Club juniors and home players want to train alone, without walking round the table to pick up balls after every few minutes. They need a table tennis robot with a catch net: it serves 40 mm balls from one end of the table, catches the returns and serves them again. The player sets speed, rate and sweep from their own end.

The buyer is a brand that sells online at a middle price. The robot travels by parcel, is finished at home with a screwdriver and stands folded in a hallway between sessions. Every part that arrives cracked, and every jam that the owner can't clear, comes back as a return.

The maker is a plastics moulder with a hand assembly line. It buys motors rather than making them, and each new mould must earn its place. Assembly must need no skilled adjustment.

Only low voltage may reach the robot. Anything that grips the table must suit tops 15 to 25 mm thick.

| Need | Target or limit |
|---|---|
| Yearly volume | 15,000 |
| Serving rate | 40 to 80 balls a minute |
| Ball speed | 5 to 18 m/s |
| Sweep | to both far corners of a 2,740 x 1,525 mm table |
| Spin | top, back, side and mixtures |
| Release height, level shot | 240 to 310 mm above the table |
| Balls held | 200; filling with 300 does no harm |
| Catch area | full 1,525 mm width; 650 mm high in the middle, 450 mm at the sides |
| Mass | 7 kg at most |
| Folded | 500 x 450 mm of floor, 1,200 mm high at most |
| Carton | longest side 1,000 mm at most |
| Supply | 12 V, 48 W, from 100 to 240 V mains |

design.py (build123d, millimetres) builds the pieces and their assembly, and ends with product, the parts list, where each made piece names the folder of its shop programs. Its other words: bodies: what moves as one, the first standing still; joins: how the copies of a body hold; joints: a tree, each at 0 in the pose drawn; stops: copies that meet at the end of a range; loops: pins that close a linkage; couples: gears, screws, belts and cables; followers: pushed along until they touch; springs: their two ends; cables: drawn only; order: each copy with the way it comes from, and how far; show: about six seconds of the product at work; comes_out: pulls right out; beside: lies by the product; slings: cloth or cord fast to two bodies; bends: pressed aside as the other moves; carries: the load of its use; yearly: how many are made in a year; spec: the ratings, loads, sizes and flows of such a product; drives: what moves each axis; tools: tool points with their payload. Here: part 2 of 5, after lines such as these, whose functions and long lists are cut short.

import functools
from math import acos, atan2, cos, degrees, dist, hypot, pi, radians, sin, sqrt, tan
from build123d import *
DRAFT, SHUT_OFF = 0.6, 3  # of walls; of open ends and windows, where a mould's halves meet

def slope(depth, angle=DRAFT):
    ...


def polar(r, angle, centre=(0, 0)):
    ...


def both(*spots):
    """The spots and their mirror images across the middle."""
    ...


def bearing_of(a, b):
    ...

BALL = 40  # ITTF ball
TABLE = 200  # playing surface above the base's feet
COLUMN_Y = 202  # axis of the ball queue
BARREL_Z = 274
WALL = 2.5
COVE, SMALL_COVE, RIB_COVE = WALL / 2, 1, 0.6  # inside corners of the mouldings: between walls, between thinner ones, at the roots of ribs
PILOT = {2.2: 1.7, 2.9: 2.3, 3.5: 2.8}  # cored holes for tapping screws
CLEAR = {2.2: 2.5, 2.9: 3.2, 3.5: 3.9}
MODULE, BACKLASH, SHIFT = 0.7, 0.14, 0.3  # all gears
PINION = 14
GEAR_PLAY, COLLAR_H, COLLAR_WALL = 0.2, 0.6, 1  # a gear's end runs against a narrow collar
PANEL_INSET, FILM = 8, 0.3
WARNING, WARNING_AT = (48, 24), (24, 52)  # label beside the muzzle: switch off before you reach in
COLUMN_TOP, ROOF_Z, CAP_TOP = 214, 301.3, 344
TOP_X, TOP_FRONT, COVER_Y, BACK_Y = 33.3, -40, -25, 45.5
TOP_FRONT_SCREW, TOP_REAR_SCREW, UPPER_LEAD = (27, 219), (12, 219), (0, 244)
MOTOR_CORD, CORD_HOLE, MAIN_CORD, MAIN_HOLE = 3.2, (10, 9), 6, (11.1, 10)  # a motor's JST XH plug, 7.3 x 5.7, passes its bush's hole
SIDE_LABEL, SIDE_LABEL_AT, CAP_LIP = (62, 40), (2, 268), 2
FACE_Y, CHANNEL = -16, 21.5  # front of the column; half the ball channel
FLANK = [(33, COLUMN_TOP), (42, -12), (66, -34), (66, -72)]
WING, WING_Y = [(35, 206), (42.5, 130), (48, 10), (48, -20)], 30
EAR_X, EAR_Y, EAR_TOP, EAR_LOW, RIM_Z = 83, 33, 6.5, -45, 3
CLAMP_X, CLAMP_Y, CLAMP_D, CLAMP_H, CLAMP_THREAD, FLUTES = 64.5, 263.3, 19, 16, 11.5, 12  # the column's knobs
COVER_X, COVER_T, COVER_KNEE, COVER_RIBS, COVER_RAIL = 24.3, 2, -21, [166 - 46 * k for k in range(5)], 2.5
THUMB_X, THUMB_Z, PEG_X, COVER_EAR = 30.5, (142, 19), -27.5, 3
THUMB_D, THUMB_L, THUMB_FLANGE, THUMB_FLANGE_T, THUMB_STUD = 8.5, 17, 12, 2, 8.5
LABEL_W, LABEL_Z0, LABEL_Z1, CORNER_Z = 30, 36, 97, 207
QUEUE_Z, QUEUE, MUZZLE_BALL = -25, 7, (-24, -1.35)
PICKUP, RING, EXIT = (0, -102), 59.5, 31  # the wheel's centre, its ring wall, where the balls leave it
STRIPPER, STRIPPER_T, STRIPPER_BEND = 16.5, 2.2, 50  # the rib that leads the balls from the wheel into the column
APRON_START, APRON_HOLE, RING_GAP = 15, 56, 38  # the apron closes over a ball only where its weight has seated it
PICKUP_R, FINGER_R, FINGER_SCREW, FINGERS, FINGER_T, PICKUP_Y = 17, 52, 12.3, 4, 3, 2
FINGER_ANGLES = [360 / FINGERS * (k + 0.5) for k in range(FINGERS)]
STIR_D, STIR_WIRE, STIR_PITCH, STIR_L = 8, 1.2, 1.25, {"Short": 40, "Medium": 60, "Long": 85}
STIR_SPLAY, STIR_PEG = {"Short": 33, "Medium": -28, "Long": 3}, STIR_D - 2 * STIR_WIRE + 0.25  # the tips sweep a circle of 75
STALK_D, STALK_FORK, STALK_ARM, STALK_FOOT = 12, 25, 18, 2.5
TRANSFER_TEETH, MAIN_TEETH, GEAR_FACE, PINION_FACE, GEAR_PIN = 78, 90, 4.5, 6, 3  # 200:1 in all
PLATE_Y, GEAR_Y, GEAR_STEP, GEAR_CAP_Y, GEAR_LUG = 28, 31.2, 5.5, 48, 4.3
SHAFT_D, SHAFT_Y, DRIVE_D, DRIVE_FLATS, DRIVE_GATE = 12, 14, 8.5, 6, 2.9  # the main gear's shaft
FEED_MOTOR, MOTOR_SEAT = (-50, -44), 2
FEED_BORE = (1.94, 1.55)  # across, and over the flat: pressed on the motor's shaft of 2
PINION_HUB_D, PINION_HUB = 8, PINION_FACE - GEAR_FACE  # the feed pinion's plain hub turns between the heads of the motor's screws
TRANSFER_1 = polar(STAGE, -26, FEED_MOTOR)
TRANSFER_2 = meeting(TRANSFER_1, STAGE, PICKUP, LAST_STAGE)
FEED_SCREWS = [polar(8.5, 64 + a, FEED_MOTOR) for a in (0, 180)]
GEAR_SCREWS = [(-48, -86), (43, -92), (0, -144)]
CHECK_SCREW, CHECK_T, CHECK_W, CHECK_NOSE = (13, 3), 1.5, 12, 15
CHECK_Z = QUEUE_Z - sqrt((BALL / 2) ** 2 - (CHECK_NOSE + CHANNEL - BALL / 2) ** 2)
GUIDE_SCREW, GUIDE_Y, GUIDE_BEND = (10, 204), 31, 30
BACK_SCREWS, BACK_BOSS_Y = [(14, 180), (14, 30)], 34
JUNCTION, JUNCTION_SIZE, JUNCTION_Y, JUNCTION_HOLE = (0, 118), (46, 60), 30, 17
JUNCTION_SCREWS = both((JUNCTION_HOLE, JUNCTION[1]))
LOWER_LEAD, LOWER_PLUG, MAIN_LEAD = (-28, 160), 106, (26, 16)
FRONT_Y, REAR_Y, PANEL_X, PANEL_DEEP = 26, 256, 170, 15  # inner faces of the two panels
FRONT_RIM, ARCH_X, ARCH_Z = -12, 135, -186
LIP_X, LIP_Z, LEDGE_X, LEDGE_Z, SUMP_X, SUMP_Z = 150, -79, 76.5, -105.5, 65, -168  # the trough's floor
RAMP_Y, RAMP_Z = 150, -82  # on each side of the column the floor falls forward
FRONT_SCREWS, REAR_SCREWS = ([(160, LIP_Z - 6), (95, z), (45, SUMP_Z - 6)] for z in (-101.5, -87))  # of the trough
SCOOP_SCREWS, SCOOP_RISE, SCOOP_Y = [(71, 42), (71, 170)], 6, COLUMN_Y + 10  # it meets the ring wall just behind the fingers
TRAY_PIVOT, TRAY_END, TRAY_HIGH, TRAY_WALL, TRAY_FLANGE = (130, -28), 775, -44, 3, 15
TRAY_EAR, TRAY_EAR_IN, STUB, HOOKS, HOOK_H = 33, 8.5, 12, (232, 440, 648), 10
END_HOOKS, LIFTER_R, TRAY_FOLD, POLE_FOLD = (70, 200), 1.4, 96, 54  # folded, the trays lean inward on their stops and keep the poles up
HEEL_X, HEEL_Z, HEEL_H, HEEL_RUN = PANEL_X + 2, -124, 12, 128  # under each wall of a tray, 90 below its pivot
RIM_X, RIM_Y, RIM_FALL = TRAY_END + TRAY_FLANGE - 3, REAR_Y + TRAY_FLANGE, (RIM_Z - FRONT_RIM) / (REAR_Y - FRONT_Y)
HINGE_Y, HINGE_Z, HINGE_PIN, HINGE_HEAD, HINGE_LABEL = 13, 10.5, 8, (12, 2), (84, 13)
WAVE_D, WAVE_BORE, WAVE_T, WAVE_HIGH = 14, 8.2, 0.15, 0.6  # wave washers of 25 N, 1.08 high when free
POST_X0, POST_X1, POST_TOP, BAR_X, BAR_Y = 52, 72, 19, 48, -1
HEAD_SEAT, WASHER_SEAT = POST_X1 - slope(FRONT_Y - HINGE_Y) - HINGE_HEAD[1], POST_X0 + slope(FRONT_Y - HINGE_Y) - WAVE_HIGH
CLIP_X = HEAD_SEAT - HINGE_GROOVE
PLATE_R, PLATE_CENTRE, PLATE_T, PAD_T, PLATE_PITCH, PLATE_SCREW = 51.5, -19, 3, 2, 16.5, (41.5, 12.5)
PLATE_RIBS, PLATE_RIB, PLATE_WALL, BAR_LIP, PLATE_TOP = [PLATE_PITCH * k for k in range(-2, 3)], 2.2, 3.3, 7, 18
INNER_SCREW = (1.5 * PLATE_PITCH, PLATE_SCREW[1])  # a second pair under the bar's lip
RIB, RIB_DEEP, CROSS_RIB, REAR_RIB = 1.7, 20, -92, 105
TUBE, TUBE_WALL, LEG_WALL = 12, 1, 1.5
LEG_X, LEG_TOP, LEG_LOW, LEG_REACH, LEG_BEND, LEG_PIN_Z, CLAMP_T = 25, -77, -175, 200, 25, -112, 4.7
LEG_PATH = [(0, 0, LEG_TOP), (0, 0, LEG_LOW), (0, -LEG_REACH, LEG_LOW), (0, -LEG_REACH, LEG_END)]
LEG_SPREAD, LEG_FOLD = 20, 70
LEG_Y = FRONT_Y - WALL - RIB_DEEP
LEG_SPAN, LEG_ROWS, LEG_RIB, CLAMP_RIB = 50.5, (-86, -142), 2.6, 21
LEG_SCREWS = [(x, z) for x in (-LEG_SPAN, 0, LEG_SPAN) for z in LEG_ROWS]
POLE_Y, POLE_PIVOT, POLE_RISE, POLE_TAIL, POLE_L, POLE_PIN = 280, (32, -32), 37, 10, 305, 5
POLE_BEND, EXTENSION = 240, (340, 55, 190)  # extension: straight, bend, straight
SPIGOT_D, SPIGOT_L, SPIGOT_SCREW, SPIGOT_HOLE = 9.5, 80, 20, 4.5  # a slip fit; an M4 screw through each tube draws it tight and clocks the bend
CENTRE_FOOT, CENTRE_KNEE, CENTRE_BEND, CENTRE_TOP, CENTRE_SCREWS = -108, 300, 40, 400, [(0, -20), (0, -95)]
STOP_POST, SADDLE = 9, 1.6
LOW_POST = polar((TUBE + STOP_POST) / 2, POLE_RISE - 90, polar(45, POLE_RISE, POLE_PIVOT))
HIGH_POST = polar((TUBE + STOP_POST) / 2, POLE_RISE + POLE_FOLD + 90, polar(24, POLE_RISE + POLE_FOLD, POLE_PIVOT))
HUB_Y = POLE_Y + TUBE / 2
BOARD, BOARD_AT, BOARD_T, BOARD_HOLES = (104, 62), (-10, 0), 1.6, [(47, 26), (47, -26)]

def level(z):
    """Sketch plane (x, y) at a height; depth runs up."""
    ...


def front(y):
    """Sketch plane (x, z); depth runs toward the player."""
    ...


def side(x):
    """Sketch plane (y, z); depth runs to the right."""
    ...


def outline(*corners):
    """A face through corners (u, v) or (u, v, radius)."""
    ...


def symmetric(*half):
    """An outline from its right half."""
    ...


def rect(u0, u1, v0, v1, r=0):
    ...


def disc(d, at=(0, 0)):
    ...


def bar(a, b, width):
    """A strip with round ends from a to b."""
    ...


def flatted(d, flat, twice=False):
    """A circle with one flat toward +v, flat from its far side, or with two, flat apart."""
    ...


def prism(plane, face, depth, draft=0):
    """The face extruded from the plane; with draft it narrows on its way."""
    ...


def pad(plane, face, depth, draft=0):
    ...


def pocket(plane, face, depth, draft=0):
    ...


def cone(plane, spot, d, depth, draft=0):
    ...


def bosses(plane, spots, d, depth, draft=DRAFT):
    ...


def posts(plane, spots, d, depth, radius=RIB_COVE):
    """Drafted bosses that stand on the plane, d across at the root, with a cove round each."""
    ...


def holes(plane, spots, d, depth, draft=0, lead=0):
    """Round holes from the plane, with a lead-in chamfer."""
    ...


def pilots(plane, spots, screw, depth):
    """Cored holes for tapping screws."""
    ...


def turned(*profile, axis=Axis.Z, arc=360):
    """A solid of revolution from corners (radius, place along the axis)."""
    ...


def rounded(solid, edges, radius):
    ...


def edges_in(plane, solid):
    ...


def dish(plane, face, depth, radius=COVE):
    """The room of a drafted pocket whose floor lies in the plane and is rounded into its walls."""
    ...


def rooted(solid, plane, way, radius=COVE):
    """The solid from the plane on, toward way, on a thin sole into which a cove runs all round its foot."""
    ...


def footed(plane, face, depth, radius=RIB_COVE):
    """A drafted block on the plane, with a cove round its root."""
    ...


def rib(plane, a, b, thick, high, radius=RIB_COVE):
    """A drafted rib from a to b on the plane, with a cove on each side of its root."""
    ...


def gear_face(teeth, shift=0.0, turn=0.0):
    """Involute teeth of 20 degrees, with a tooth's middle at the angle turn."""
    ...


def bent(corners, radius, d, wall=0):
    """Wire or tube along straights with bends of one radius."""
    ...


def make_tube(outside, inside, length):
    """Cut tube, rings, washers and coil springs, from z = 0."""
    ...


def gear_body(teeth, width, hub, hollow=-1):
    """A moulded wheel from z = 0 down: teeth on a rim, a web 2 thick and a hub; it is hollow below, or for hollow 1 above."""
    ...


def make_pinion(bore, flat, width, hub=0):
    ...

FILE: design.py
# ---------------------------------------------------------------- column and pickup


def track(grow=0.0):
    """The balls' way: round the pickup wheel, out along a tangent and up the column."""
    r, half = RING + grow, CHANNEL + grow
    leave, entry = polar(r, EXIT, PICKUP), (-half, PICKUP[1] + sqrt(r**2 - half**2))
    knee = (half, leave[1] + (leave[0] - half) / tan(radians(EXIT)))
    top = COLUMN_TOP + (1 if grow == 0 else 0)
    ease = 5
    into, out = polar(ease, EXIT - 90, knee), (half, knee[1] + ease)
    return Face(Wire([Edge.make_line((-half, top), entry), Edge.make_three_point_arc(entry, polar(r, 270, PICKUP), leave), Edge.make_line(leave, into),
                      Edge.make_tangent_arc(into, polar(1, EXIT + 90), out), Edge.make_line(out, (half, top)), Edge.make_line((half, top), (-half, top))]))


def under_skirt():
    """The room beneath the column's skirt, whose edge rises toward the back."""
    skirt, deep = FLANK[-1][1], 2 * (BACK_Y - FACE_Y)
    return prism(side(-PANEL_X), outline((FACE_Y, -TABLE), (FACE_Y, skirt), (FACE_Y + deep, skirt + slope(deep, SHUT_OFF)), (FACE_Y + deep, -TABLE)), 2 * PANEL_X)


def column_skin(inset=0.0):
    """Body, rear wing and the two ears; with an inset, the room behind them."""
    past = 1 if inset else 0
    (x0, z0), (x1, z1), (x2, z2), (x3, z3) = FLANK
    body = prism(front(FACE_Y + inset), symmetric((x0 - inset, z0 + past), (x1 - inset, z1 - inset / 2, 14 + inset), (x2 - inset, z2 - inset / 2, 10 - inset), (x3 - inset, z3 - past)), FACE_Y + inset - BACK_Y - past, -DRAFT)
    rims = [e for e in body.edges().group_by(Axis.Y)[0] if abs(e.center().X) > 20]
    body = rounded(body, rims, 3.2 - inset)
    if not inset:
        body -= under_skirt()
    wing = prism(front(WING_Y + inset), symmetric(*[(x - inset, z - inset * (z == WING[0][1])) for x, z in WING]), WING_Y + inset - BACK_Y - past, -1)
    if inset:
        wing = rounded(wing, edges_in(front(WING_Y + inset), wing), COVE)
    else:
        wing += rooted(body, front(WING_Y), 1, SMALL_COVE) & prism(front(WING_Y), symmetric(*WING), SMALL_COVE + 1, 1)
    ears = prism(front(EAR_Y + inset), rect(inset - EAR_X, EAR_X - inset, EAR_LOW + inset, EAR_TOP - inset, 6 - inset), EAR_Y + inset - BACK_Y - past, -DRAFT)
    ears = rounded(ears, ears.edges().group_by(Axis.Y)[0], 3.2 - inset)
    if not inset:
        ears += rooted(body, front(EAR_Y), 1, SMALL_COVE) & prism(front(EAR_Y), rect(-EAR_X, EAR_X, EAR_LOW + 3.2, 0), SMALL_COVE + 1, 1)
    return body.fuse(wing, ears)


def ring_gap(y):
    """The ring wall is open below, where the collector floor runs on under the wheel."""
    return prism(front(FACE_Y), rect(-RING_GAP, RING_GAP, -TABLE, PICKUP[1] - BALL), FACE_Y - y, SHUT_OFF)


def make_column():
    back = CHANNEL + WALL
    along = lambda s, across: polar(s, EXIT + 90, polar(across, EXIT, PICKUP))
    inserts = [(THUMB_X, z) for z in THUMB_Z]
    channel, way = prism(front(FACE_Y), track(WALL), FACE_Y - back, DRAFT), prism(front(FACE_Y), track(), FACE_Y - CHANNEL, DRAFT)
    with BuildPart() as column:
        add(column_skin())
        add(column_skin(WALL) - rooted(channel, front(FACE_Y + WALL), -1), mode=Mode.SUBTRACT)
        add(channel)
        for z in THUMB_Z:
            pad(front(FACE_Y + 1), rect(CHANNEL + 1, THUMB_X + 4, z - 4.5, z + 4.5, 2), -8, DRAFT)
        for s in (1, -1):
            x, z = TOP_FRONT_SCREW
            pad(front(FACE_Y), rect(s * (x - 2.5), s * (x + 2.5), COLUMN_TOP - 2, z), -WALL)
            pad(front(FACE_Y + 1), rect(s * (CHANNEL + 1), s * (TOP_X - 1.5), CORNER_Z - 6, COLUMN_TOP - 2), -WALL)
            pocket(front(FACE_Y), rect(s * (COVER_X + 0.7), s * (TOP_X + 3), CORNER_Z - 4, CORNER_Z + 4, 0.5), -1)  # a recess under each of the top housing's screws
            holes(front(FACE_Y), [(s * (x + 1), CORNER_Z)], PILOT[2.9], -WALL - 1)
            pad(front(EAR_Y + 2), rect(s * (CLAMP_X - 11), s * (CLAMP_X + 11), RIM_Z - slope(REAR_Y - COLUMN_Y - EAR_Y - 2), EAR_TOP, 0.6), EAR_Y + COLUMN_Y - CLAMP_Y - 6, DRAFT)
        bosses(front(FACE_Y + WALL), both(TOP_FRONT_SCREW), 6, FACE_Y - COVER_Y - 0.2)
        add(rounded(way, [e for e in edges_in(front(CHANNEL), way) if e.center().Z < COLUMN_TOP], COVE), mode=Mode.SUBTRACT)
        # the rib that strips the balls off the wheel; the fingers pass in front of it
        knee = along((STRIPPER * cos(radians(EXIT)) + CHANNEL) / sin(radians(EXIT)), STRIPPER)
        heel, under = polar(1.5, EXIT + 90, knee), STRIPPER - STRIPPER_T
        stripper = outline(along(11, STRIPPER), (*knee, STRIPPER_BEND), (-CHANNEL, knee[1] + 16), (heel[0], knee[1] + 16), (heel[0], heel[1] - STRIPPER_T / sin(radians(EXIT))), along(12.5, under))
        add(footed(front(CHANNEL), stripper, CHANNEL - PICKUP_Y - 1.5, SMALL_COVE) & channel)
        add(ring_gap(CHANNEL), mode=Mode.SUBTRACT)
        for spots, y in ((both(CHECK_SCREW), GUIDE_Y), (both(GUIDE_SCREW), GUIDE_Y), (both(*BACK_SCREWS), BACK_BOSS_Y), (JUNCTION_SCREWS, JUNCTION_Y), (GEAR_SCREWS, PLATE_Y)):
            posts(front(back), spots, 6.3, back - y)
        pilots(front(CHANNEL), both(CHECK_SCREW), 2.9, CHANNEL - GUIDE_Y)
        pilots(front(GUIDE_Y), both(GUIDE_SCREW), 2.9, 8)
        pilots(front(BACK_BOSS_Y), both(*BACK_SCREWS), 2.9, 9)
        pilots(front(JUNCTION_Y), JUNCTION_SCREWS, 2.9, JUNCTION_Y - CHANNEL)
        pilots(front(PLATE_Y), GEAR_SCREWS, 2.9, PLATE_Y - CHANNEL)
        pilots(front(COVER_Y + WALL + 0.2), both(TOP_FRONT_SCREW), 2.9, COVER_Y - FACE_Y + 0.2)
        holes(front(FACE_Y), inserts, 4.95, -7.5)  # M4 inserts
        holes(front(FACE_Y), [(PEG_X, z) for z in THUMB_Z], 3.2, -WALL, lead=0.3)
        holes(front(CHANNEL), [PICKUP], SHAFT_D + 2, -WALL)
        pocket(front(CHANNEL), rect(-CHECK_W / 2 - 1, CHECK_W / 2 + 1, QUEUE_Z - 28, CHECK_SCREW[1] - 6, 1), -WALL)
        for s in (1, -1):
            pocket(level(RIM_Z - 1), bar((s * CLAMP_X, CLAMP_Y - COLUMN_Y), (s * CLAMP_X, CLAMP_Y - COLUMN_Y + 20), 9.8), 6)  # passes the bolt's nut
    return column.part


def make_back_cover():
    """It goes on last, when the leads are plugged in; the main lead comes in through a slit."""
    wells = both(*BACK_SCREWS)
    with BuildPart() as cover:
        pad(front(BACK_Y), symmetric((FLANK[0][0] + 0.5, COLUMN_TOP - 0.1), *WING[:-1], (*WING[-1], 3)), -WALL)
        bosses(front(BACK_BOSS_Y), wells, 9, BACK_BOSS_Y - BACK_Y - 1, -1)
        holes(front(BACK_BOSS_Y + 2), wells, 6, BACK_BOSS_Y - BACK_Y - 2, -1)
        holes(front(BACK_BOSS_Y), wells, CLEAR[2.9], -2)
        pocket(front(BACK_Y), Pos(*LOWER_LEAD) * flatted(*CORD_HOLE, True), -WALL)
        pocket(front(BACK_Y), Pos(*MAIN_LEAD) * Rot(0, 0, 90) * flatted(*MAIN_HOLE, True), -WALL)
        pocket(front(BACK_Y), bar(MAIN_LEAD, (MAIN_LEAD[0], WING[-1][1]), MAIN_CORD + 0.2), -WALL)
    return cover.part


def guide_edge(y, drop=0.0):
    """A point (y, z) of the ball guide's lower edge, which rises toward the front."""
    return y, COLUMN_TOP + 0.2 - drop + slope(CHANNEL + 2 - y, SHUT_OFF)


def guide_body(inset=0.0):
    """The bend that turns the queue forward; with an inset, its inside."""
    r, centre = GUIDE_BEND + CHANNEL + 2 - inset, (CHANNEL - (GUIDE_BEND + CHANNEL), BARREL_Z - GUIDE_BEND)
    nose, rear = FACE_Y + 1 - inset, centre[0] + r
    profile = (disc(2 * r, centre) & rect(nose, 60, centre[1], 400)) + outline(guide_edge(nose, inset), guide_edge(rear, inset), (rear, centre[1]), (nose, centre[1]))
    half = CHANNEL + 2.3 - inset
    solid = (prism(side(-30), profile, 60) & prism(front(nose), rect(-half, half, 0, 400), -45, DRAFT)).solid()
    return rounded(solid, [e for e in solid.edges() if abs(e.center().X) > 1 and e.center().Y > nose + 1 and e.center().Z > COLUMN_TOP + 5], SMALL_COVE + 2 - inset)


def make_ball_guide():
    with BuildPart() as guide:
        add(guide_body())
        bosses(front(BACK_Y - 0.2), both(TOP_REAR_SCREW), 6.2, BACK_Y - CHANNEL - 1, -DRAFT)  # for the top housing
        add(guide_body(2), mode=Mode.SUBTRACT)
        x, z = GUIDE_SCREW
        tab = outline(guide_edge(CHANNEL + 1), (*guide_edge(GUIDE_Y), SMALL_COVE), (GUIDE_Y, z - 5), (GUIDE_Y + 2.3, z - 5), (GUIDE_Y + 2.3, COLUMN_TOP + 2.2, SMALL_COVE + 2), (CHANNEL + 1, COLUMN_TOP + 2.5))
        add(prism(side(-CHANNEL), tab, 2 * CHANNEL) & prism(front(CHANNEL), rect(-x - 5, x + 5, 0, BARREL_Z), CHANNEL - BACK_Y, DRAFT))
        holes(front(GUIDE_Y), both(GUIDE_SCREW), CLEAR[2.9], -3)
        holes(front(CHANNEL), both(TOP_REAR_SCREW), 3.6, CHANNEL - BACK_Y + 11, DRAFT)
        pilots(front(BACK_Y - 0.2), both(TOP_REAR_SCREW), 2.9, 9)
    return guide.part


def cover_face(inset=0.0):
    """The clear cover flares out over the pickup; with an inset, its inside, which is open at both ends."""
    skirt, past = FLANK[-1][1], bool(inset)
    hem = COVER_X + (COVER_KNEE - skirt) * tan(radians(EXIT))
    return symmetric((COVER_X - inset, COLUMN_TOP - 0.3 + past), (COVER_X - inset, COVER_KNEE - 0.3 * inset, 14 + inset), (hem - 0.85 * inset, skirt - past))


def cover_ends():
    """What lies between the clear cover's two open ends, which lean."""
    skirt, top, lean = FLANK[-1][1], COLUMN_TOP - 0.3, slope(FACE_Y - COVER_Y, SHUT_OFF)
    return prism(side(-PANEL_X), outline((FACE_Y, skirt + lean + 0.2), (FACE_Y, top), (COVER_Y, top - lean), (COVER_Y, skirt + 0.2)), 2 * PANEL_X)


def make_clear_cover():
    inside, skirt = COVER_Y + COVER_T, FLANK[-1][1]
    apron = (disc(2 * RING - 2, PICKUP) & outline(PICKUP, polar(70, APRON_START, PICKUP), (70, skirt + 1), (-70, skirt + 1), (-70, PICKUP[1] + 6), (0, PICKUP[1] + 6))) - disc(APRON_HOLE, PICKUP)
    with BuildPart() as cover:
        pad(front(FACE_Y), cover_face(), FACE_Y - COVER_Y, 1)
        room = prism(front(FACE_Y), cover_face(COVER_T), FACE_Y - inside, 1)
        add(rounded(room, [e for e in edges_in(front(inside), room) if abs(e.center().X) > 1], SMALL_COVE), mode=Mode.SUBTRACT)
        for s in (1, -1):
            pad(front(inside), rect(s * (COVER_RAIL - 0.6), s * (COVER_RAIL + 0.6), COVER_KNEE - 6, COLUMN_TOP - 0.3), inside + CHANNEL)
        add(cover_ends(), mode=Mode.INTERSECT)
        pad(front(inside), apron, COVER_T)
        for z in COVER_RIBS:
            pad(front(inside), rect(1 - COVER_X, COVER_X - 1, z - 0.6, z + 0.6), -0.9)
        for z in THUMB_Z:
            pad(front(FACE_Y), outline((COVER_X - 1, z - 7.5), (THUMB_X + 7, z - 7.5, 7), (THUMB_X + 7, z + 7.5, 7), (COVER_X - 1, z + 7.5)), COVER_EAR)
            pad(front(FACE_Y), rect(PEG_X - 2.5, 1 - COVER_X, z - 6, z + 6, 1), COVER_T)
        bosses(front(FACE_Y), [(PEG_X, z) for z in THUMB_Z], 3, -WALL, 4)
        holes(front(FACE_Y), [(THUMB_X, z) for z in THUMB_Z], 4.5, COVER_EAR)
    return cover.part


def make_label(w, h, r):
    with BuildPart() as label:
        pad(level(0), rect(-w / 2, w / 2, -h / 2, h / 2, r), FILM)
    return label.part


def make_cover_label():
    return make_label(LABEL_W, LABEL_Z1 - LABEL_Z0, 5)


def make_side_label():
    return make_label(*SIDE_LABEL, 3)


def make_warning_label():
    return make_label(*WARNING, 2)


def make_thumb_screw():
    with BuildPart() as screw:
        add(turned((0, -THUMB_STUD), (1.5, -THUMB_STUD), (2, 0.5 - THUMB_STUD), (2, -1.5), (1.45, -1.5), (1.45, 0), (THUMB_FLANGE / 2 - 0.3, 0), (THUMB_FLANGE / 2, 0.3), (THUMB_FLANGE / 2, THUMB_FLANGE_T), (THUMB_D / 2, THUMB_FLANGE_T),
                   (THUMB_D / 2, THUMB_L - 0.6), (THUMB_D / 2 - 0.6, THUMB_L), (0, THUMB_L)))
    return screw.part


def make_column_knob():
    with BuildPart() as knob:
        bosses(level(0), [(0, 0)], CLAMP_D, CLAMP_H, 1)
        chamfer(knob.edges().group_by(Axis.Z)[-1], 1)
        holes(level(0), [polar(CLAMP_D / 2 + 0.8, 360 / FLUTES * k) for k in range(FLUTES)], 3.2, CLAMP_H, -1)
        add(turned((4.6, 0), (6.8, 0), (6.5, 6), (4.9, 6)), mode=Mode.SUBTRACT)
        holes(level(0), [(0, 0)], 5, CLAMP_THREAD)  # M5
        holes(level(0), [(0, 0)], 4.2, CLAMP_THREAD + 1.5)
    return knob.part


def make_check_piece():
    """A springy tongue on the channel's back wall; the lowest ball of the queue rests on its nose."""
    face, nose = CHANNEL - CHECK_T, CHECK_Z
    x, z = CHECK_SCREW
    with BuildPart() as check:
        pad(front(CHANNEL), rect(-x - 4.5, x + 4.5, z - 4.5, z + 4.5, 3), CHECK_T)
        pad(side(-CHECK_W / 2), outline((face, z), (face, nose + 5.5), (CHECK_NOSE, nose), (face + 0.5, nose - 14), (CHANNEL + 0.5, nose - 14), (CHECK_NOSE + 1.7, nose - 0.2), (CHANNEL, nose + 5), (CHANNEL, z)), CHECK_W)
        holes(front(CHANNEL), both(CHECK_SCREW), CLEAR[2.9], CHECK_T)
    return check.part


def gear_case(grow=0.0):
    """The room that the feed gears take."""
    wheel = MODULE * (TRANSFER_TEETH + 2) + 1.5 + 2 * grow
    case = (disc(MODULE * (MAIN_TEETH + 2) + 1.5 + 2 * grow, PICKUP) + disc(wheel, TRANSFER_1) + disc(wheel, TRANSFER_2) + disc(23.2 + 2 * grow, FEED_MOTOR)).face()
    waists = [v for v in case.vertices() if len({round(e.arc_center.X, 2) for e in case.edges() if v in e.vertices()}) > 1]
    return case.fillet_2d(SMALL_COVE + 1.8 - grow, waists)


def gear_lugs():
    return [bar(spot, polar(9, bearing_of(spot, TRANSFER_1 if spot[0] < 0 else PICKUP), spot), 8) for spot in GEAR_SCREWS]


def shaft_d(y):
    return SHAFT_D - 2 * slope(GEAR_Y + 2 * GEAR_STEP - y)


def make_gear_plate():
    rear, boss = PLATE_Y + WALL, CHANNEL + WALL + 1
    with BuildPart() as plate:
        for face in (gear_case(1.8), *gear_lugs()):
            pad(front(PLATE_Y), face, -WALL)
        bosses(front(PLATE_Y), [TRANSFER_1, TRANSFER_2], 7, PLATE_Y - boss)
        bosses(front(rear), [TRANSFER_1], 7, rear - GEAR_Y + 0.2)
        bosses(front(rear), [TRANSFER_2], 7, rear - GEAR_Y - GEAR_STEP + 0.2)
        bosses(front(rear), [PICKUP], SHAFT_D + 3.6, rear - GEAR_Y - 2 * GEAR_STEP + 0.2)
        holes(front(PLATE_Y), [PICKUP], shaft_d(PLATE_Y) + 0.25, -20, -DRAFT)
        holes(front(GEAR_Y - 0.2), [TRANSFER_1], GEAR_PIN - 0.05, 10, lead=0.3)
        holes(front(GEAR_Y + GEAR_STEP - 0.2), [TRANSFER_2], GEAR_PIN - 0.05, 14, lead=0.3)
        holes(front(PLATE_Y), [FEED_MOTOR], 6.6, -WALL)  # 370 motor: boss 6.5, two M3 at 17
        holes(front(PLATE_Y), FEED_SCREWS, 3.3, -WALL)
        holes(front(PLATE_Y + MOTOR_SEAT), FEED_SCREWS, 6, -WALL)
        holes(front(PLATE_Y), GEAR_SCREWS, CLEAR[2.9], -WALL)
    return plate.part


def make_gear_cap():
    rim, top = PLATE_Y + WALL, GEAR_CAP_Y + 2
    ends = [GEAR_Y + GEAR_FACE + PINION_FACE + k * GEAR_STEP + GEAR_PLAY for k in (0, 1)]
    with BuildPart() as cap:
        pad(front(rim), gear_case(1.8), rim - top, DRAFT)
        for lug in gear_lugs():
            pad(front(rim), lug, -GEAR_LUG, DRAFT)
        room = prism(front(rim), gear_case(), rim - GEAR_CAP_Y, DRAFT)
        add(rounded(room, edges_in(front(GEAR_CAP_Y), room), SMALL_COVE), mode=Mode.SUBTRACT)
        bosses(front(top), [TRANSFER_1, TRANSFER_2], 7, -2)
        bosses(front(GEAR_CAP_Y), [TRANSFER_1], 7, GEAR_CAP_Y - ends[0] - COLLAR_H)
        for spot, end in zip((TRANSFER_1, TRANSFER_2), ends):
            bosses(front(end + COLLAR_H), [spot], GEAR_PIN + 2 * COLLAR_WALL, COLLAR_H)
            holes(front(end), [spot], GEAR_PIN + 0.1, end - top - 0.2, lead=0.3)
        pinion_end = GEAR_Y + PINION_FACE  # a collar keeps the pinion on its shaft
        bosses(front(pinion_end), [FEED_MOTOR], 6, pinion_end - GEAR_CAP_Y, -DRAFT)
        holes(front(pinion_end), [FEED_MOTOR], 3.6, pinion_end - GEAR_CAP_Y, DRAFT)
        holes(front(GEAR_CAP_Y), [PICKUP], SHAFT_D + 0.25, -2, lead=0.3)
        holes(front(rim), GEAR_SCREWS, CLEAR[2.9], -GEAR_LUG)
    return cap.part


def make_feed_pinion():
    return make_pinion(*FEED_BORE, PINION_FACE, PINION_HUB)


def make_transfer_gear():
    """The feed gears' z points to the player."""
    with BuildPart() as gear:
        gear_body(TRANSFER_TEETH, GEAR_FACE, 7.6, hollow=1)
        pad(level(-GEAR_FACE), gear_face(PINION, SHIFT), -PINION_FACE)
        holes(level(0), [(0, 0)], GEAR_PIN + 0.15, -GEAR_FACE - PINION_FACE, lead=0.3)
    return gear.part


def make_main_gear():
    start = GEAR_Y + 2 * GEAR_STEP
    shoulder, end = start - SHAFT_Y, start - PICKUP_Y - WALL
    with BuildPart() as gear:
        gear_body(MAIN_TEETH, GEAR_FACE, SHAFT_D + 2)
        bosses(level(-GEAR_FACE), [(0, 0)], SHAFT_D + 1.8, start + GEAR_FACE + 0.3 - GEAR_CAP_Y, 0)
        bosses(level(0), [(0, 0)], SHAFT_D, start - GEAR_CAP_Y - 2, 0)
        bosses(level(0), [(0, 0)], SHAFT_D, shoulder)
        pad(level(shoulder), flatted(DRIVE_D, DRIVE_FLATS, True), end - shoulder, DRAFT)
        holes(level(start - GEAR_CAP_Y - 2), [(0, 0)], SHAFT_D - 4, shoulder - start + GEAR_CAP_Y, 1)
        pilots(level(end), [(0, 0)], 2.9, shoulder - end - 2.5)
    return gear.part


def make_pickup_wheel():
    """Its face is z = 0, and z points to the player."""
    deep, socket = CHANNEL - 1 - PICKUP_Y, SHAFT_Y - PICKUP_Y - 0.3
    with BuildPart() as wheel:
        bosses(level(0), [(0, 0)], 2 * PICKUP_R - 0.4, -deep, -DRAFT)
        holes(level(-WALL), [(0, 0)], 2 * PICKUP_R - 4.4, -deep, -DRAFT)
        bosses(level(-WALL), [(0, 0)], DRIVE_D + 3.6, WALL - socket)
        for a in FINGER_ANGLES:
            pad(level(-WALL), Rot(0, 0, a) * outline((FINGER_SCREW - 2.8, -2.8, 2.7), (PICKUP_R - 1, -2.8), (PICKUP_R - 1, 2.8), (FINGER_SCREW - 2.8, 2.8, 2.7)), -6, DRAFT)
            for s in (1, -1):  # each finger lies between two ribs
                pad(level(0), Rot(0, 0, a) * rect(8.5, 15.5, s * 3.6, s * 5.5), 2)
        pocket(level(-socket), flatted(DRIVE_D + 0.15, DRIVE_FLATS + 0.12, True), socket - WALL, DRAFT)
        pocket(level(-WALL), bar(*both((DRIVE_GATE, 0)), 2.4), 0.6)  # room for the shaft's gate mark, either way round
        holes(level(0), [(0, 0)], CLEAR[2.9], -WALL)
        pilots(level(0), [polar(FINGER_SCREW, a) for a in FINGER_ANGLES], 2.9, -WALL - 6)
    return wheel.part


def make_pickup_finger():
    """It points along x; its leading edge is nearly radial, so it lifts a ball and doesn't press it against the wall."""
    root, (x, y) = FINGER_SCREW - 4.3, polar(FINGER_R - 2, -3)
    with BuildPart() as finger:
        pad(level(0), outline((root, -3.5), (PICKUP_R + 3, -3.5), (x + 2, y - 2, 1.9), (x + 2, y + 2, 1.9), (PICKUP_R + 9, 1.5, 10), (PICKUP_R, 3.5), (root, 3.5)), FINGER_T)
        holes(level(0), [(FINGER_SCREW, 0)], CLEAR[2.9], FINGER_T)
    return finger.part


def stalk_arm(which):
    return Location((0, 0, STALK_FORK), (0, STIR_SPLAY[which], 0))


def make_stirring_stalk():
    """It stands on the fingers' roots and spreads the springs in the heap, a ball's width before the mouth."""
    r, peg = PICKUP_R - 1, STIR_PEG / 2
    ridge = prism(side(-PICKUP_R), symmetric((PICKUP_R, 0), (PICKUP_R, STALK_FOOT - slope(PICKUP_R)), (0, STALK_FOOT)), 2 * PICKUP_R)
    with BuildPart() as stalk:
        add(cone(level(0), (0, 0), 2 * r, STALK_FOOT) & ridge)
        add(turned((0, 0), (STALK_D / 2, 0), (STALK_D / 2, STALK_FORK + 3, 4), (0, STALK_FORK + 3)))
        for which in STIR_L:  # each spring opens as it is twisted onto its peg, up to the collar
            add(turned((0, 0), (peg - 0.5, 0), (peg - 0.5, STALK_ARM - 1.5), (peg + 1, STALK_ARM - 1.5), (peg + 1, STALK_ARM), (peg, STALK_ARM), (peg, STALK_ARM + 6), (peg - 0.6, STALK_ARM + 8), (0, STALK_ARM + 8)).moved(stalk_arm(which)))
        holes(level(0), [(0, 0)], STALK_D - 2 * WALL + 0.4, STALK_FORK + 0.5, 1)
        holes(level(0), [polar(FINGER_SCREW, a) for a in FINGER_ANGLES], CLEAR[2.9], STALK_FOOT)
    return stalk.part


def make_stirring_spring(which):
    return make_tube(STIR_D, STIR_D - 2 * STIR_WIRE, STIR_L[which])


def make_junction_board():
    w, h = JUNCTION_SIZE
    with BuildPart() as board:
        pad(level(0), rect(-w / 2, w / 2, -h / 2, h / 2), BOARD_T)
        holes(level(0), both((JUNCTION_HOLE, 0)), 3.2, BOARD_T)
    return board.part


# ---------------------------------------------------------------- base, trays and table mount


def trough_floor(drop=0.0):
    """Half the section of the trough's floor, from the middle out; with a drop, of its underside."""
    over, under = (0, COVE) if drop else (COVE, 0)
    return [(0, SUMP_Z - drop), (SUMP_X - 1.5 + drop, SUMP_Z - drop, 6 + drop), (SUMP_X + drop, LEDGE_Z - drop, under), (LEDGE_X + drop, LEDGE_Z - drop, over), (LEDGE_X + drop, LEDGE_Z + WALL + 0.5 - 0.7 * drop, under),
            (LIP_X + drop / 6, LIP_Z - drop), (PANEL_X, LIP_Z - drop)]


def ramp(s, drop=0.0):
    """A rear corner of the trough's floor, which sends the balls forward past the column; with a drop, the room under it."""
    corner = lambda x, y, z: (s * (x + drop), y, z - drop)
    low = LEDGE_Z + WALL + 0.5
    rear = Wire.make_polygon([corner(LEDGE_X, REAR_Y, low), corner(LIP_X, REAR_Y, LIP_Z), corner(LEDGE_X + 0.5, REAR_Y, RAMP_Z)])
    if drop:
        rear = rear.fillet_2d(WALL, [rear.vertices().sort_by_distance(corner(LEDGE_X, REAR_Y, RAMP_Z))[0]])
    return Solid.make_loft([rear, Vertex(*corner(LEDGE_X, RAMP_Y, low))], ruled=True)


def make_trough():
    half = trough_floor()[1:] + trough_floor(WALL)[:0:-1]
    mirrored = [(-c[0], *c[1:]) for c in reversed(half)]
    with BuildPart() as trough:
        pad(front(REAR_Y), outline(*half, *mirrored), REAR_Y - FRONT_Y)
        for s in (1, -1):
            add(ramp(s))
            add(ramp(s, WALL), mode=Mode.SUBTRACT)
        for y, way, screws in ((FRONT_Y, -1, FRONT_SCREWS), (REAR_Y, 1, REAR_SCREWS)):
            for x, z in both(*screws):
                lug = lambda high: prism(front(y), outline((x - 3.3, z - 3.5, 3.2), (x + 3.3, z - 3.5, 3.2), (x + 3.5, z + high), (x - 3.5, z + high)), way * 12)
                add(lug(8) & ramp(1 if x > 0 else -1) if (abs(x), z) == REAR_SCREWS[1] else lug(4))
            pilots(front(y), both(*screws), 3.5, way * 12)
        for s in (1, -1):  # the tray bears on two ears, under its walls
            pocket(level(LIP_Z + 1), rect(s * (LIP_X + 2), s * (PANEL_X + 9), FRONT_Y + 16, REAR_Y - 16, 4), -WALL - 3)
        near, far = COLUMN_Y + CHANNEL, COLUMN_Y + CHANNEL + WALL + 0.2  # a cradle takes the column's weight and stops its foot
        cradle = footed(level(SUMP_Z), rect(-22, 22, near, far + 10, 3), 15, SMALL_COVE) - dish(level(SUMP_Z), rect(RIB - 22, 22 - RIB, near + RIB, far + 10 - RIB, 1.3), 15, SMALL_COVE)
        add(cradle - cone(front(far), PICKUP, 2 * (RING + WALL - slope(CHANNEL - FACE_Y)), far - near + 1))
        bosses(level(LEDGE_Z - 8), both(*SCOOP_SCREWS), 6, 7, -DRAFT)
        pilots(level(LEDGE_Z), both(*SCOOP_SCREWS), 2.9, -8)
    return trough.part


def scoop_body(r):
    """A round channel that falls toward the pickup wheel and runs on under it."""
    rear = COLUMN_Y + CHANNEL - 0.3
    run = FRONT_Y + 0.5 - rear
    return Solid.extrude(disc(2 * r, (0, PICKUP[1] - slope(rear - SCOOP_Y, SCOOP_RISE))).moved(front(rear).location), (0, run, slope(-run, SCOOP_RISE)))


def make_collector_floor():
    top, mouth, tongue = LEDGE_Z + WALL, COLUMN_Y + FACE_Y - 0.3, RING_GAP - 0.6
    with BuildPart() as floor:
        add(scoop_body(RING + WALL) & prism(level(top - 0.5), symmetric((LEDGE_X, 0), (LEDGE_X, mouth), (tongue, mouth), (tongue - slope(REAR_Y - mouth, SHUT_OFF), REAR_Y)), -TABLE))
        pad(front(mouth), symmetric((LEDGE_X - 0.4, LEDGE_Z, COVE), (LEDGE_X - 0.4, top)), mouth - FRONT_Y - 0.5)
        add(scoop_body(RING), mode=Mode.SUBTRACT)
        holes(level(LEDGE_Z), both(*SCOOP_SCREWS), CLEAR[2.9], WALL)
    return floor.part


def panel_face(top, inset=0.0):
    """A side of the base: two feet with an arch between them."""
    toe = max(3 - inset, COVE + 0.25)
    return symmetric((PANEL_X - inset, top - inset, 6 - inset), (PANEL_X - inset, inset - TABLE, toe), (ARCH_X + inset, inset - TABLE, toe), (ARCH_X - 10 + inset, ARCH_Z + inset, 4 + inset))

def heel_blocks(y, way):
    """Each tray's heel stands against a block on the panel's inner face; way leads into the base."""
    face = HEEL_X + slope(LIP_Z + 1 - HEEL_Z - HEEL_H)
    for s in (1, -1):
        block = rect(s * (face - 14), s * face, HEEL_Z, HEEL_Z + HEEL_H, 1)
        pad(front(y), block, -way * 9, DRAFT)
        add(footed(front(y), block, -way * 9, SMALL_COVE) & prism(side(0), rect(y - 9, y + 9, -TABLE, 0), s * (PANEL_X - 0.1)))
        add(dish(front(y), rect(s * (face - 11.9), s * (face - 2.7), HEEL_Z + 2.1, HEEL_Z + HEEL_H - 2.1, 1), -way * 9, RIB_COVE), mode=Mode.SUBTRACT)


def make_front_panel():
    face, pin = FRONT_Y - WALL, [(HINGE_Y, HINGE_Z)]
    with BuildPart() as panel:
        pad(front(FRONT_Y), panel_face(FRONT_RIM), PANEL_DEEP, DRAFT)
        add(dish(front(face), panel_face(FRONT_RIM, WALL), PANEL_DEEP), mode=Mode.SUBTRACT)
        pocket(front(face), rect(-POST_X0 - 1, POST_X0 + 1, FRONT_RIM - 6, 0), PANEL_DEEP)  # the table plate folds down here
        pad(front(FRONT_Y), rect(-POST_X0 - 1, POST_X0 + 1, FRONT_RIM - 1, 0), WALL)
        for s in (1, -1):
            post = prism(front(FRONT_Y), rect(s * POST_X0, s * POST_X1, FRONT_RIM - 18, POST_TOP, 4), FRONT_Y, DRAFT)
            add(rounded(post, post.edges().group_by(Axis.Y)[0], 3))
            # coves run round each post's root and where the rim meets it
            sheet = symmetric((POST_X0 + 1, 0), (POST_X0 + 1, FRONT_RIM - 1), (PANEL_X, FRONT_RIM - 1), (PANEL_X, ARCH_Z))
            add(rooted(post, front(face), 1, SMALL_COVE) & prism(front(FRONT_Y), sheet, WALL + 2))
            under, x = FRONT_RIM - WALL, s * POST_X1
            pad(front(FRONT_Y), outline((x - s, under - 2), (x, under - 2), (x, under, SMALL_COVE), (x + 2 * s, under), (x + 2 * s, FRONT_RIM), (x, FRONT_RIM, SMALL_COVE), (x, FRONT_RIM + 2), (x - s, FRONT_RIM + 2)), PANEL_DEEP, DRAFT)
            # ribs lead the robot's weight from the hinge posts and the legs to the trough's screws
            for x in (POST_X0 + 2, POST_X1 - 2):
                add(rib(front(face), (s * x, ARCH_Z + 1), (s * x, FRONT_RIM - 15.2), RIB, RIB_DEEP))
            for z in (CROSS_RIB, HEEL_Z + HEEL_H / 2):
                add(rib(front(face), (s * (POST_X0 + 2), z), (s * (PANEL_X - 1), z), RIB, PANEL_DEEP - WALL - 0.5))
            hollow = symmetric((7, FRONT_RIM - 15, 1.5), (7, HINGE_Z - 13), (6, HINGE_Z - 7), (6, POST_TOP - 3, 1.5))  # the walls thicken round the pin
            hollow = prism(front(FRONT_Y), Pos(s * (POST_X0 + POST_X1) / 2, 0) * hollow, FRONT_Y - 3, DRAFT)
            add(rounded(hollow, edges_in(front(3), hollow), SMALL_COVE), mode=Mode.SUBTRACT)
            holes(side(s * (POST_X1 + 1)), pin, HINGE_PIN + 0.2, s * (POST_X0 - POST_X1 - 2))
            holes(side(s * HEAD_SEAT), pin, HINGE_HEAD[0] + 0.3, s * 3)
        for z in LEG_ROWS:  # the legs lie in saddles across these
            add(rib(front(face), (2 - POST_X1, z), (POST_X1 - 2, z), LEG_RIB, RIB_DEEP, COVE))
        holes(level(LEG_TOP), both((LEG_X, LEG_Y)), TUBE + 0.2, LEG_LOW + LEG_BEND - LEG_TOP)
        posts(front(face), LEG_SCREWS, 7.8, RIB_DEEP, SMALL_COVE)
        pilots(front(LEG_Y), LEG_SCREWS, 3.5, -11)
        holes(front(FRONT_Y), LEG_SCREWS, 4.4, FRONT_Y - LEG_Y - 11, 1)
        holes(front(FRONT_Y), both(*FRONT_SCREWS), CLEAR[3.5], WALL)
        pocket(front(FRONT_Y), rect(-6, 6, SUMP_Z - WALL - 1, SUMP_Z + 1, 1), 0.4)  # room for the trough's gate mark
        posts(front(face), both(TRAY_PIVOT), STUB + 5, 3, SMALL_COVE)
        holes(front(FRONT_Y), both(TRAY_PIVOT), STUB + 0.4, WALL + 3, -DRAFT, lead=0.4)
        heel_blocks(FRONT_Y, 1)
    return panel.part


def make_rear_panel():
    back, seat = REAR_Y + WALL, POLE_Y - TUBE / 2
    with BuildPart() as panel:
        pad(front(REAR_Y), panel_face(RIM_Z), -PANEL_DEEP, DRAFT)
        add(dish(front(back), panel_face(RIM_Z, WALL), -PANEL_DEEP), mode=Mode.SUBTRACT)
        for s in (1, -1):
            add(rib(front(back), (s * REAR_RIB, ARCH_Z + 1), (s * REAR_RIB, RIM_Z - 1), RIB, -8))
            add(rib(front(back), (s * REAR_RIB, HEEL_Z + HEEL_H / 2), (s * (PANEL_X - 1), HEEL_Z + HEEL_H / 2), RIB, -8))
            pocket(front(back), rect(s * (CLAMP_X - 5), s * (CLAMP_X + 5), RIM_Z - 9, RIM_Z - WALL), -2 * COVE, -DRAFT)  # the bolt's head seats right into the corner
            pocket(level(RIM_Z), bar((s * CLAMP_X, CLAMP_Y), (s * CLAMP_X, POLE_Y), 5.3), -4)  # bolts of the column's knobs
            for x, low in ((CLAMP_X - 5, RIM_Z - 26), (CLAMP_X + 5, LOW_POST[1])):  # two ribs hold each bolt's hexagon and carry the rim
                add(rib(front(back), (s * x, low), (s * x, RIM_Z - 1), RIB, WALL + 0.5 - PANEL_DEEP))
        posts(front(back), both(POLE_PIVOT), 11.3, back - seat, SMALL_COVE)
        posts(front(back), CENTRE_SCREWS, 8.4, back - seat - SADDLE, SMALL_COVE)
        holes(level(RIM_Z), [(0, POLE_Y)], TUBE, -TABLE)
        posts(front(back), both(LOW_POST, HIGH_POST), STOP_POST - 0.14 + 2 * slope(HUB_Y - back), back - HUB_Y, SMALL_COVE)
        for post, heel in zip(both(LOW_POST), both(polar(15, POLE_RISE - 90, LOW_POST))):  # a gusset under each pole's rest
            pad(front(HUB_Y - 0.5), bar(post, heel, 1.4), HUB_Y - 0.5 - back, -DRAFT)
        holes(front(REAR_Y), both(LOW_POST), 5, -18, 1)
        holes(front(HUB_Y), both(HIGH_POST), 5.4, HUB_Y - back, 1)
        pilots(front(HUB_Y), both(LOW_POST), 3.5, 13)
        pilots(front(seat + SADDLE), CENTRE_SCREWS, 3.5, 15 + SADDLE)
        holes(front(seat), both(POLE_PIVOT), POLE_PIN - 0.06, 7, lead=0.3)
        holes(front(REAR_Y), both(POLE_PIVOT), 6, -9, 1)
        holes(front(REAR_Y), both(*REAR_SCREWS), CLEAR[3.5], -WALL)
        posts(front(back), both(TRAY_PIVOT), STUB + 5, -3, SMALL_COVE)
        holes(front(REAR_Y), both(TRAY_PIVOT), STUB + 0.4, -WALL - 3, -DRAFT, lead=0.4)
        for s in (1, -1):  # a rib on the tray's ear meets this block when the tray leans inward, past its balance
            leaning = Pos(s * TRAY_PIVOT[0], TRAY_PIVOT[1]) * Rot(0, 0, s * (TRAY_FOLD - 90))
            add(footed(front(REAR_Y), leaning * rect(0, -s * 9, 14, TRAY_EAR - 5, 1), 4.2))
            add(dish(front(REAR_Y), leaning * rect(-s * 2, -s * 7, 16, TRAY_EAR - 7, 1), 4.2, RIB_COVE), mode=Mode.SUBTRACT)
        heel_blocks(REAR_Y, -1)
    return panel.part


def tray_rim(drop=0.0):
    """The plane of the tray's rim, which is higher at the back."""
    return Plane((0, REAR_Y, RIM_Z - drop), (1, 0, 0), (0, -RIM_FALL, 1))


def rim_z(y):
    return RIM_Z + RIM_FALL * (y - REAR_Y)


def hook_places(s=1):
    """On the rim's outer edge, with y pointing outward."""
    return [Pos(s * x, RIM_Y, rim_z(RIM_Y)) for x in HOOKS] + [Pos(s * RIM_X, y, rim_z(y)) * Rot(0, 0, -s * 90) for y in END_HOOKS]


def hook_window():
    """The opening in the rim under a hook's lip."""
    foot, high = level(-5), HOOK_H + 2.5
    return prism(foot, rect(-7.8, 7.8, -6.4, 0), high, SHUT_OFF) & prism(foot, rect(-9, 9, -9, -2.2), high, DRAFT)


def tray_body(inset=0.0):
    """The tub up to 30 above the table; with an inset, its inside, which is open toward the trough."""
    start, lift = LIP_X + 2 - 40 * bool(inset), LIP_Z + inset
    plan = outline((start, FRONT_Y + 0.2 + inset), (TRAY_END - inset, FRONT_Y + 0.2 + inset, 25 - inset), (TRAY_END - inset, REAR_Y - 0.2 - inset, 25 - inset), (start, REAR_Y - 0.2 - inset))
    walls = prism(level(30), plan, -120, 1)
    floor = outline((start + 3, lift), (PANEL_X + 2, lift), (TRAY_END + 5, TRAY_HIGH + inset), (TRAY_END + 5, 30), (start + 3, 30))
    return walls & prism(front(REAR_Y), floor, REAR_Y)


@functools.cache
def make_right_tray():
    x, z = TRAY_PIVOT
    edge = x + TRAY_EAR
    with BuildPart() as tray:
        add(tray_body())
        split(bisect_by=tray_rim(), keep=Keep.BOTTOM)
        lifter = [(RIM_X, POLE_Y + 4, 3), (RIM_X - 16, POLE_Y + 4, 3), (RIM_X - 26, RIM_Y)]  # this corner takes the pole along as the tray is folded
        rim = outline((PANEL_X + 4, RIM_Y, 3), (PANEL_X + 4, FRONT_Y - TRAY_FLANGE, 3), (RIM_X, FRONT_Y - TRAY_FLANGE, 3), *lifter)
        add(prism(level(30), rim, -60).split(tray_rim(), Keep.BOTTOM).split(tray_rim(TRAY_WALL), Keep.TOP))
        arris = rect(RIM_X - LIFTER_R, RIM_X + 1, -LIFTER_R, 1) - rect(RIM_X - 9, RIM_X, -9, 0, LIFTER_R)  # its edge is rounded where the pole slides on it
        add(prism(front(POLE_Y + 9 - REAR_Y), arris, 60).moved(tray_rim().location), mode=Mode.SUBTRACT)
        add(tray_body(TRAY_WALL), mode=Mode.SUBTRACT)
        # an ear stands inside each wall of the base, on a return from the tray's wall
        for wall, way, top in ((REAR_Y, -1, z + TRAY_EAR), (FRONT_Y, 1, FRONT_RIM - 1)):
            ear, lean = wall + way * TRAY_EAR_IN, way * slope(TRAY_EAR - z - LIP_Z, 0.5)
            pocket(side(0), rect(ear - way * TRAY_WALL, wall - way * 5, LIP_Z - 1, 30), edge - TRAY_WALL)
            plate = prism(side(0), outline((ear, LIP_Z), (ear - lean, 30), (ear - lean - way * TRAY_WALL, 30), (ear - way * TRAY_WALL, LIP_Z)), edge)
            shape = outline((x - TRAY_EAR, top, min(28, top - z)), (edge - slope(top - LIP_Z, 1), top, min(26, top - z) - 1), (edge, LIP_Z), (LIP_X + 5, LIP_Z), (x - TRAY_EAR, z - 30, 22))
            add(plate & prism(front(REAR_Y), shape, REAR_Y))
            add(prism(level(LIP_Z + 1), rect(edge - TRAY_WALL - 0.8, edge, ear - way * 1.5, wall + way * 2.6), top - min(26, top - z) - LIP_Z - 1, DRAFT))
            bosses(front(wall + way * 0.3), [TRAY_PIVOT], STUB + 3, -way * (TRAY_EAR_IN - 2), -1)
            bosses(front(wall + way * 0.3), [TRAY_PIVOT], STUB, way * 5.8)
            holes(front(wall - way * 5.5), [TRAY_PIVOT], STUB - 4, -way * 10.5, 1)
        pad(front(REAR_Y - 1.5), rect(x + STUB / 2 + 1, edge - 1.8, z - 3, z), TRAY_EAR_IN - TRAY_WALL - 1.2, -DRAFT)  # stop rib
        # a rib stiffens the floor's open end and runs down into two heels, each with a gusset
        middle, half, floor = (FRONT_Y + REAR_Y) / 2, (REAR_Y - FRONT_Y) / 2 - 2.3, LIP_Z + 1 + HEEL_RUN * (TRAY_HIGH - LIP_Z) / (TRAY_END - HEEL_X)
        arch = Pos(middle, 0) * symmetric((half, LIP_Z + 1), (half, HEEL_Z), (half - 12, HEEL_Z), (half - 36, LIP_Z - 21))
        add(prism(level(LIP_Z + 1), rect(HEEL_X, HEEL_X + 2.6, middle - half + 0.1, middle + half - 0.1), HEEL_Z - LIP_Z - 2, DRAFT) & prism(side(HEEL_X - 1), arch, 5))
        gusset = prism(front(REAR_Y), outline((HEEL_X + 1, LIP_Z + 1), (HEEL_X + 1, HEEL_Z), (HEEL_X + 10, HEEL_Z), (HEEL_X + HEEL_RUN, floor)), REAR_Y)
        for s in (1, -1):
            add(prism(level(floor), rect(HEEL_X, HEEL_X + HEEL_RUN, middle + s * half, middle + s * (half - 2.7)), HEEL_Z - floor - 1, DRAFT) & gusset)
        hook = prism(level(-1.5), rect(-10, 10, -2.6, -0.1, 1), HOOK_H + 1.5, DRAFT) + prism(level(HOOK_H - 2.5), rect(-7, 7, -5.6, -1, 1.5), 2.5)
        for place in hook_places():  # the hem's elastic loops catch under the lips of these
            add(hook.moved(place))
            add(hook_window().moved(place), mode=Mode.SUBTRACT)
    return tray.part


def make_left_tray():
    with BuildPart() as tray:
        add(mirror(make_right_tray(), Plane.YZ, mode=Mode.PRIVATE))
    return tray.part


def make_hinge_bar():
    """Its lip bears on the plate's ribs and its tail on the front panel, so the table can't lift the plate."""
    pin, wall = [(HINGE_Y, HINGE_Z)], WALL + slope(FRONT_Y - BAR_Y - WALL)
    # a web stands behind each of the plate's inner ribs, and a thicker one is the pin's second bearing
    cells = [(RIB / 2, PLATE_PITCH - RIB / 2), (PLATE_PITCH + RIB / 2, CLIP_X), (CLIP_X + 2.6, BAR_X - wall - 0.5)]
    with BuildPart() as hinge:
        pad(front(FRONT_Y), rect(-BAR_X, BAR_X, 0, 2 * HINGE_Z, 2.5), FRONT_Y - BAR_Y + BAR_LIP, DRAFT)
        add(dish(front(BAR_Y), rect(-POST_X0, POST_X0, -PAD_T, PLATE_TOP, 2), BAR_LIP, SMALL_COVE), mode=Mode.SUBTRACT)
        for s in (1, -1):
            for x0, x1 in cells:
                add(dish(front(BAR_Y + WALL), rect(s * x0, s * x1, wall, 2 * HINGE_Z - wall, COVE), BAR_Y + WALL - FRONT_Y, SMALL_COVE), mode=Mode.SUBTRACT)
            bosses(side(s * (BAR_X - 1)), pin, WAVE_D + 0.6, s * (WASHER_SEAT - BAR_X + 1))  # a wave washer on it keeps the plate where it is put
            pad(front(BAR_Y + 9.5), rect(s * (PLATE_SCREW[0] - 3.4), s * (BAR_X - 1.5), PLATE_SCREW[1] - 3.4, PLATE_SCREW[1] + 3.4, 2), 8, -DRAFT)
            holes(side(s * POST_X0), pin, HINGE_PIN + 0.2, s * (CLIP_X - 1 - POST_X0))
        bosses(front(BAR_Y + 9.5), both(INNER_SCREW), 6.8, 8, -DRAFT)
        pilots(front(BAR_Y), both(PLATE_SCREW, INNER_SCREW), 3.5, -9.5)
    return hinge.part


def make_hinge_label():
    return make_label(*HINGE_LABEL, 2)


def plate_face(inset=0.0):
    return (disc(2 * (PLATE_R - inset), (0, PLATE_CENTRE)) & rect(-BAR_X - 10, BAR_X + 10, -BAR_X - 30, BAR_Y - inset)).face()


def make_table_plate():
    deck, wall = PAD_T + PLATE_T, BAR_Y - PLATE_WALL
    under_lip = lambda y: (y, PLATE_TOP + slope(BAR_Y - y))
    with BuildPart() as plate:
        pad(level(PAD_T), plate_face(), PLATE_T + 1.2, 1)
        pocket(level(deck), plate_face(2), 2)
        pad(side(-BAR_X), outline((BAR_Y, deck), (*under_lip(BAR_Y), COVE), under_lip(wall), (wall - 0.2, deck, SMALL_COVE), (wall - 1.2, deck), (wall - 1.2, deck - 1), (BAR_Y - 1, deck - 1)), 2 * BAR_X)
        for x in PLATE_RIBS:
            nose = PLATE_CENTRE - sqrt((PLATE_R - 4) ** 2 - x**2)
            crest = outline((BAR_Y, deck), under_lip(BAR_Y), under_lip(BAR_Y - BAR_LIP), (nose + 8, PLATE_TOP - 2.5, 16), (nose + 0.5, deck))
            add(rib(level(deck), (x, nose), (x, wall + 1), PLATE_RIB, PLATE_TOP, SMALL_COVE) & prism(side(x - 4), crest, 8))
        holes(front(BAR_Y), both(PLATE_SCREW, INNER_SCREW), CLEAR[3.5], PLATE_WALL + 1)
        holes(front(wall), both(PLATE_SCREW, INNER_SCREW), 7.4, 1)
    return plate.part


def make_plate_pad():
    with BuildPart() as rubber:
        pad(level(0), plate_face(0.5), PAD_T)
    return rubber.part


def make_leg():
    """About its swivel; it reaches toward -y."""
    tube = bent(LEG_PATH, LEG_BEND, TUBE, LEG_WALL)
    with BuildPart() as leg:
        add(tube)
        holes(front(TUBE), [(0, LEG_PIN_Z)], 3, 2 * TUBE)
    return leg.part


def make_leg_clamp():
    """The legs' tops pull on its upper ribs; the slots for their cross pins lie where it is least loaded."""
    half, top, low, seat = LEG_SPAN + 6, LEG_ROWS[0] + 7.5, LEG_ROWS[1] - 7.5, LEG_PIN_Z - 1.5
    back, ribs = LEG_Y - CLAMP_T + 1.2, (LEG_ROWS[0] + 6, LEG_ROWS[0] - 6, LEG_ROWS[1] - 6)
    crest = symmetric((half, LEG_Y), (half, LEG_Y - 8), (LEG_X + 8, LEG_Y - CLAMP_RIB, 6))
    with BuildPart() as clamp:
        pad(front(LEG_Y), rect(-half, half, low, top, 1), LEG_Y - back, DRAFT)
        for s in (1, -1):
            add(prism(level(low), disc(TUBE + 6.2, (s * LEG_X, LEG_Y)) & rect(-half, half, LEG_Y - TUBE, LEG_Y), top - low) & prism(front(LEG_Y), rect(-half, half, low, top), TUBE, DRAFT))
        fillet([e for e in edges_in(front(back), clamp.part) if abs(e.center().X) < LEG_X + TUBE and low + 1 < e.center().Z < top - 1], 2)  # beside the saddles
        for z in ribs:
            add(prism(front(LEG_Y), rect(1 - half, half - 1, z - LEG_RIB / 2, z + LEG_RIB / 2), CLAMP_RIB + 1, DRAFT) & prism(level(low), crest, top - low))
        flanks = clamp.faces().filter_by(Axis.Z, tolerance=1).filter_by_position(Axis.Z, ribs[-1], ribs[0])
        roots = [e for e in flanks.edges() if back - TUBE / 2 < e.center().Y <= back + 0.01 and abs(e.center().X) < LEG_X + 2 * TUBE]
        fillet(roots, COVE)
        bosses(front(LEG_Y), LEG_SCREWS, 8, CLAMP_T)
        for s in (1, -1):
            centre = (s * LEG_X, LEG_Y)
            holes(level(low), [centre], TUBE + 0.2, top - low)
            way = lambda r, angle, aside: polar(aside, -90 + s * (angle + 90), polar(r, -90 + s * angle, centre))
            pocket(level(seat), outline(way(2, 0, -1.5), way(20, 0, -1.5), way(24, LEG_FOLD, 1.5), way(2, LEG_FOLD, 1.5)), 3.2)  # the cross pin runs here between its stops
        holes(front(LEG_Y), LEG_SCREWS, CLEAR[3.5], CLAMP_T, -DRAFT)
    return clamp.part


# ---------------------------------------------------------------- poles and net


def pole_path(straight, bend, top):
    """Corners of a pole that runs up z and bends toward -y."""
    run = POLE_BEND * tan(radians(bend / 2))
    return [(0, 0, 0), (0, 0, straight + run), (0, -(run + top) * sin(radians(bend)), straight + run + (run + top) * cos(radians(bend)))]


def make_centre_pole():
    tube = bent(pole_path(CENTRE_KNEE - CENTRE_FOOT, CENTRE_BEND, CENTRE_TOP), POLE_BEND, TUBE, TUBE_WALL)
    with BuildPart() as pole:
        add(tube)
        holes(front(TUBE), [(0, z - CENTRE_FOOT) for _, z in CENTRE_SCREWS], 4, 2 * TUBE)
    return pole.part


def make_side_pole():
    """Its pivot is the origin."""
    with BuildPart() as pole:
        bosses(level(-POLE_TAIL), [(0, 0)], TUBE, POLE_TAIL + POLE_L, 0)
        holes(level(-POLE_TAIL), [(0, 0)], TUBE - 2 * TUBE_WALL, POLE_TAIL + POLE_L)
        holes(front(TUBE), [(0, 0)], POLE_PIN + 0.2, 2 * TUBE)
        holes(front(TUBE), [(0, POLE_L - SPIGOT_SCREW)], SPIGOT_HOLE, TUBE)
    return pole.part


def make_pole_spigot():
    """The joint of the two tubes is z = 0."""
    with BuildPart() as spigot:
        bosses(level(-SPIGOT_L / 2), [(0, 0)], SPIGOT_D, SPIGOT_L, 0)
        holes(front(TUBE), [(0, s * SPIGOT_SCREW) for s in (1, -1)], 4, 2 * TUBE)  # M4
    return spigot.part


def make_pole_extension():
    tube = bent(pole_path(*EXTENSION), POLE_BEND, TUBE, TUBE_WALL)
    with BuildPart() as pole:
        add(tube)
        holes(front(TUBE), [(0, SPIGOT_SCREW)], SPIGOT_HOLE, TUBE)
    return pole.part


def make_hub_cover():
    face = lambda inset: symmetric((LOW_POST[0] + 10 - inset, RIM_Z - inset, 9 - inset), (LOW_POST[0] + 10 - inset, -38 + inset / 2, 14 - inset), (16 - inset / 2, CENTRE_FOOT - 2 + inset, 14 - inset))
    with BuildPart() as cover:
        pad(front(HUB_Y), face(0), -7, DRAFT)
        add(dish(front(HUB_Y + WALL), face(2.2), -5, SMALL_COVE), mode=Mode.SUBTRACT)
        posts(front(HUB_Y + WALL), both(POLE_PIVOT), 10, -4.5)
        holes(front(HUB_Y), both(POLE_PIVOT), POLE_PIN + 0.1, -5.2, DRAFT, lead=0.3)
        for _, z in CENTRE_SCREWS:  # a saddle for the centre pole
            for s in (1, -1):
                add(prism(front(HUB_Y), rect(s * 2.2, s * 5.2, z - 5, z + 5), SADDLE) - cone(level(RIM_Z), (0, POLE_Y), TUBE, -TABLE))
        holes(front(HUB_Y), both(LOW_POST) + CENTRE_SCREWS, CLEAR[3.5], -WALL)
    return cover.part


def centre_place():
    return Location((0, POLE_Y, CENTRE_FOOT))


def pole_place(s):
    return Location((s * POLE_PIVOT[0], POLE_Y, POLE_PIVOT[1]), (0, s * (90 - POLE_RISE), 0))
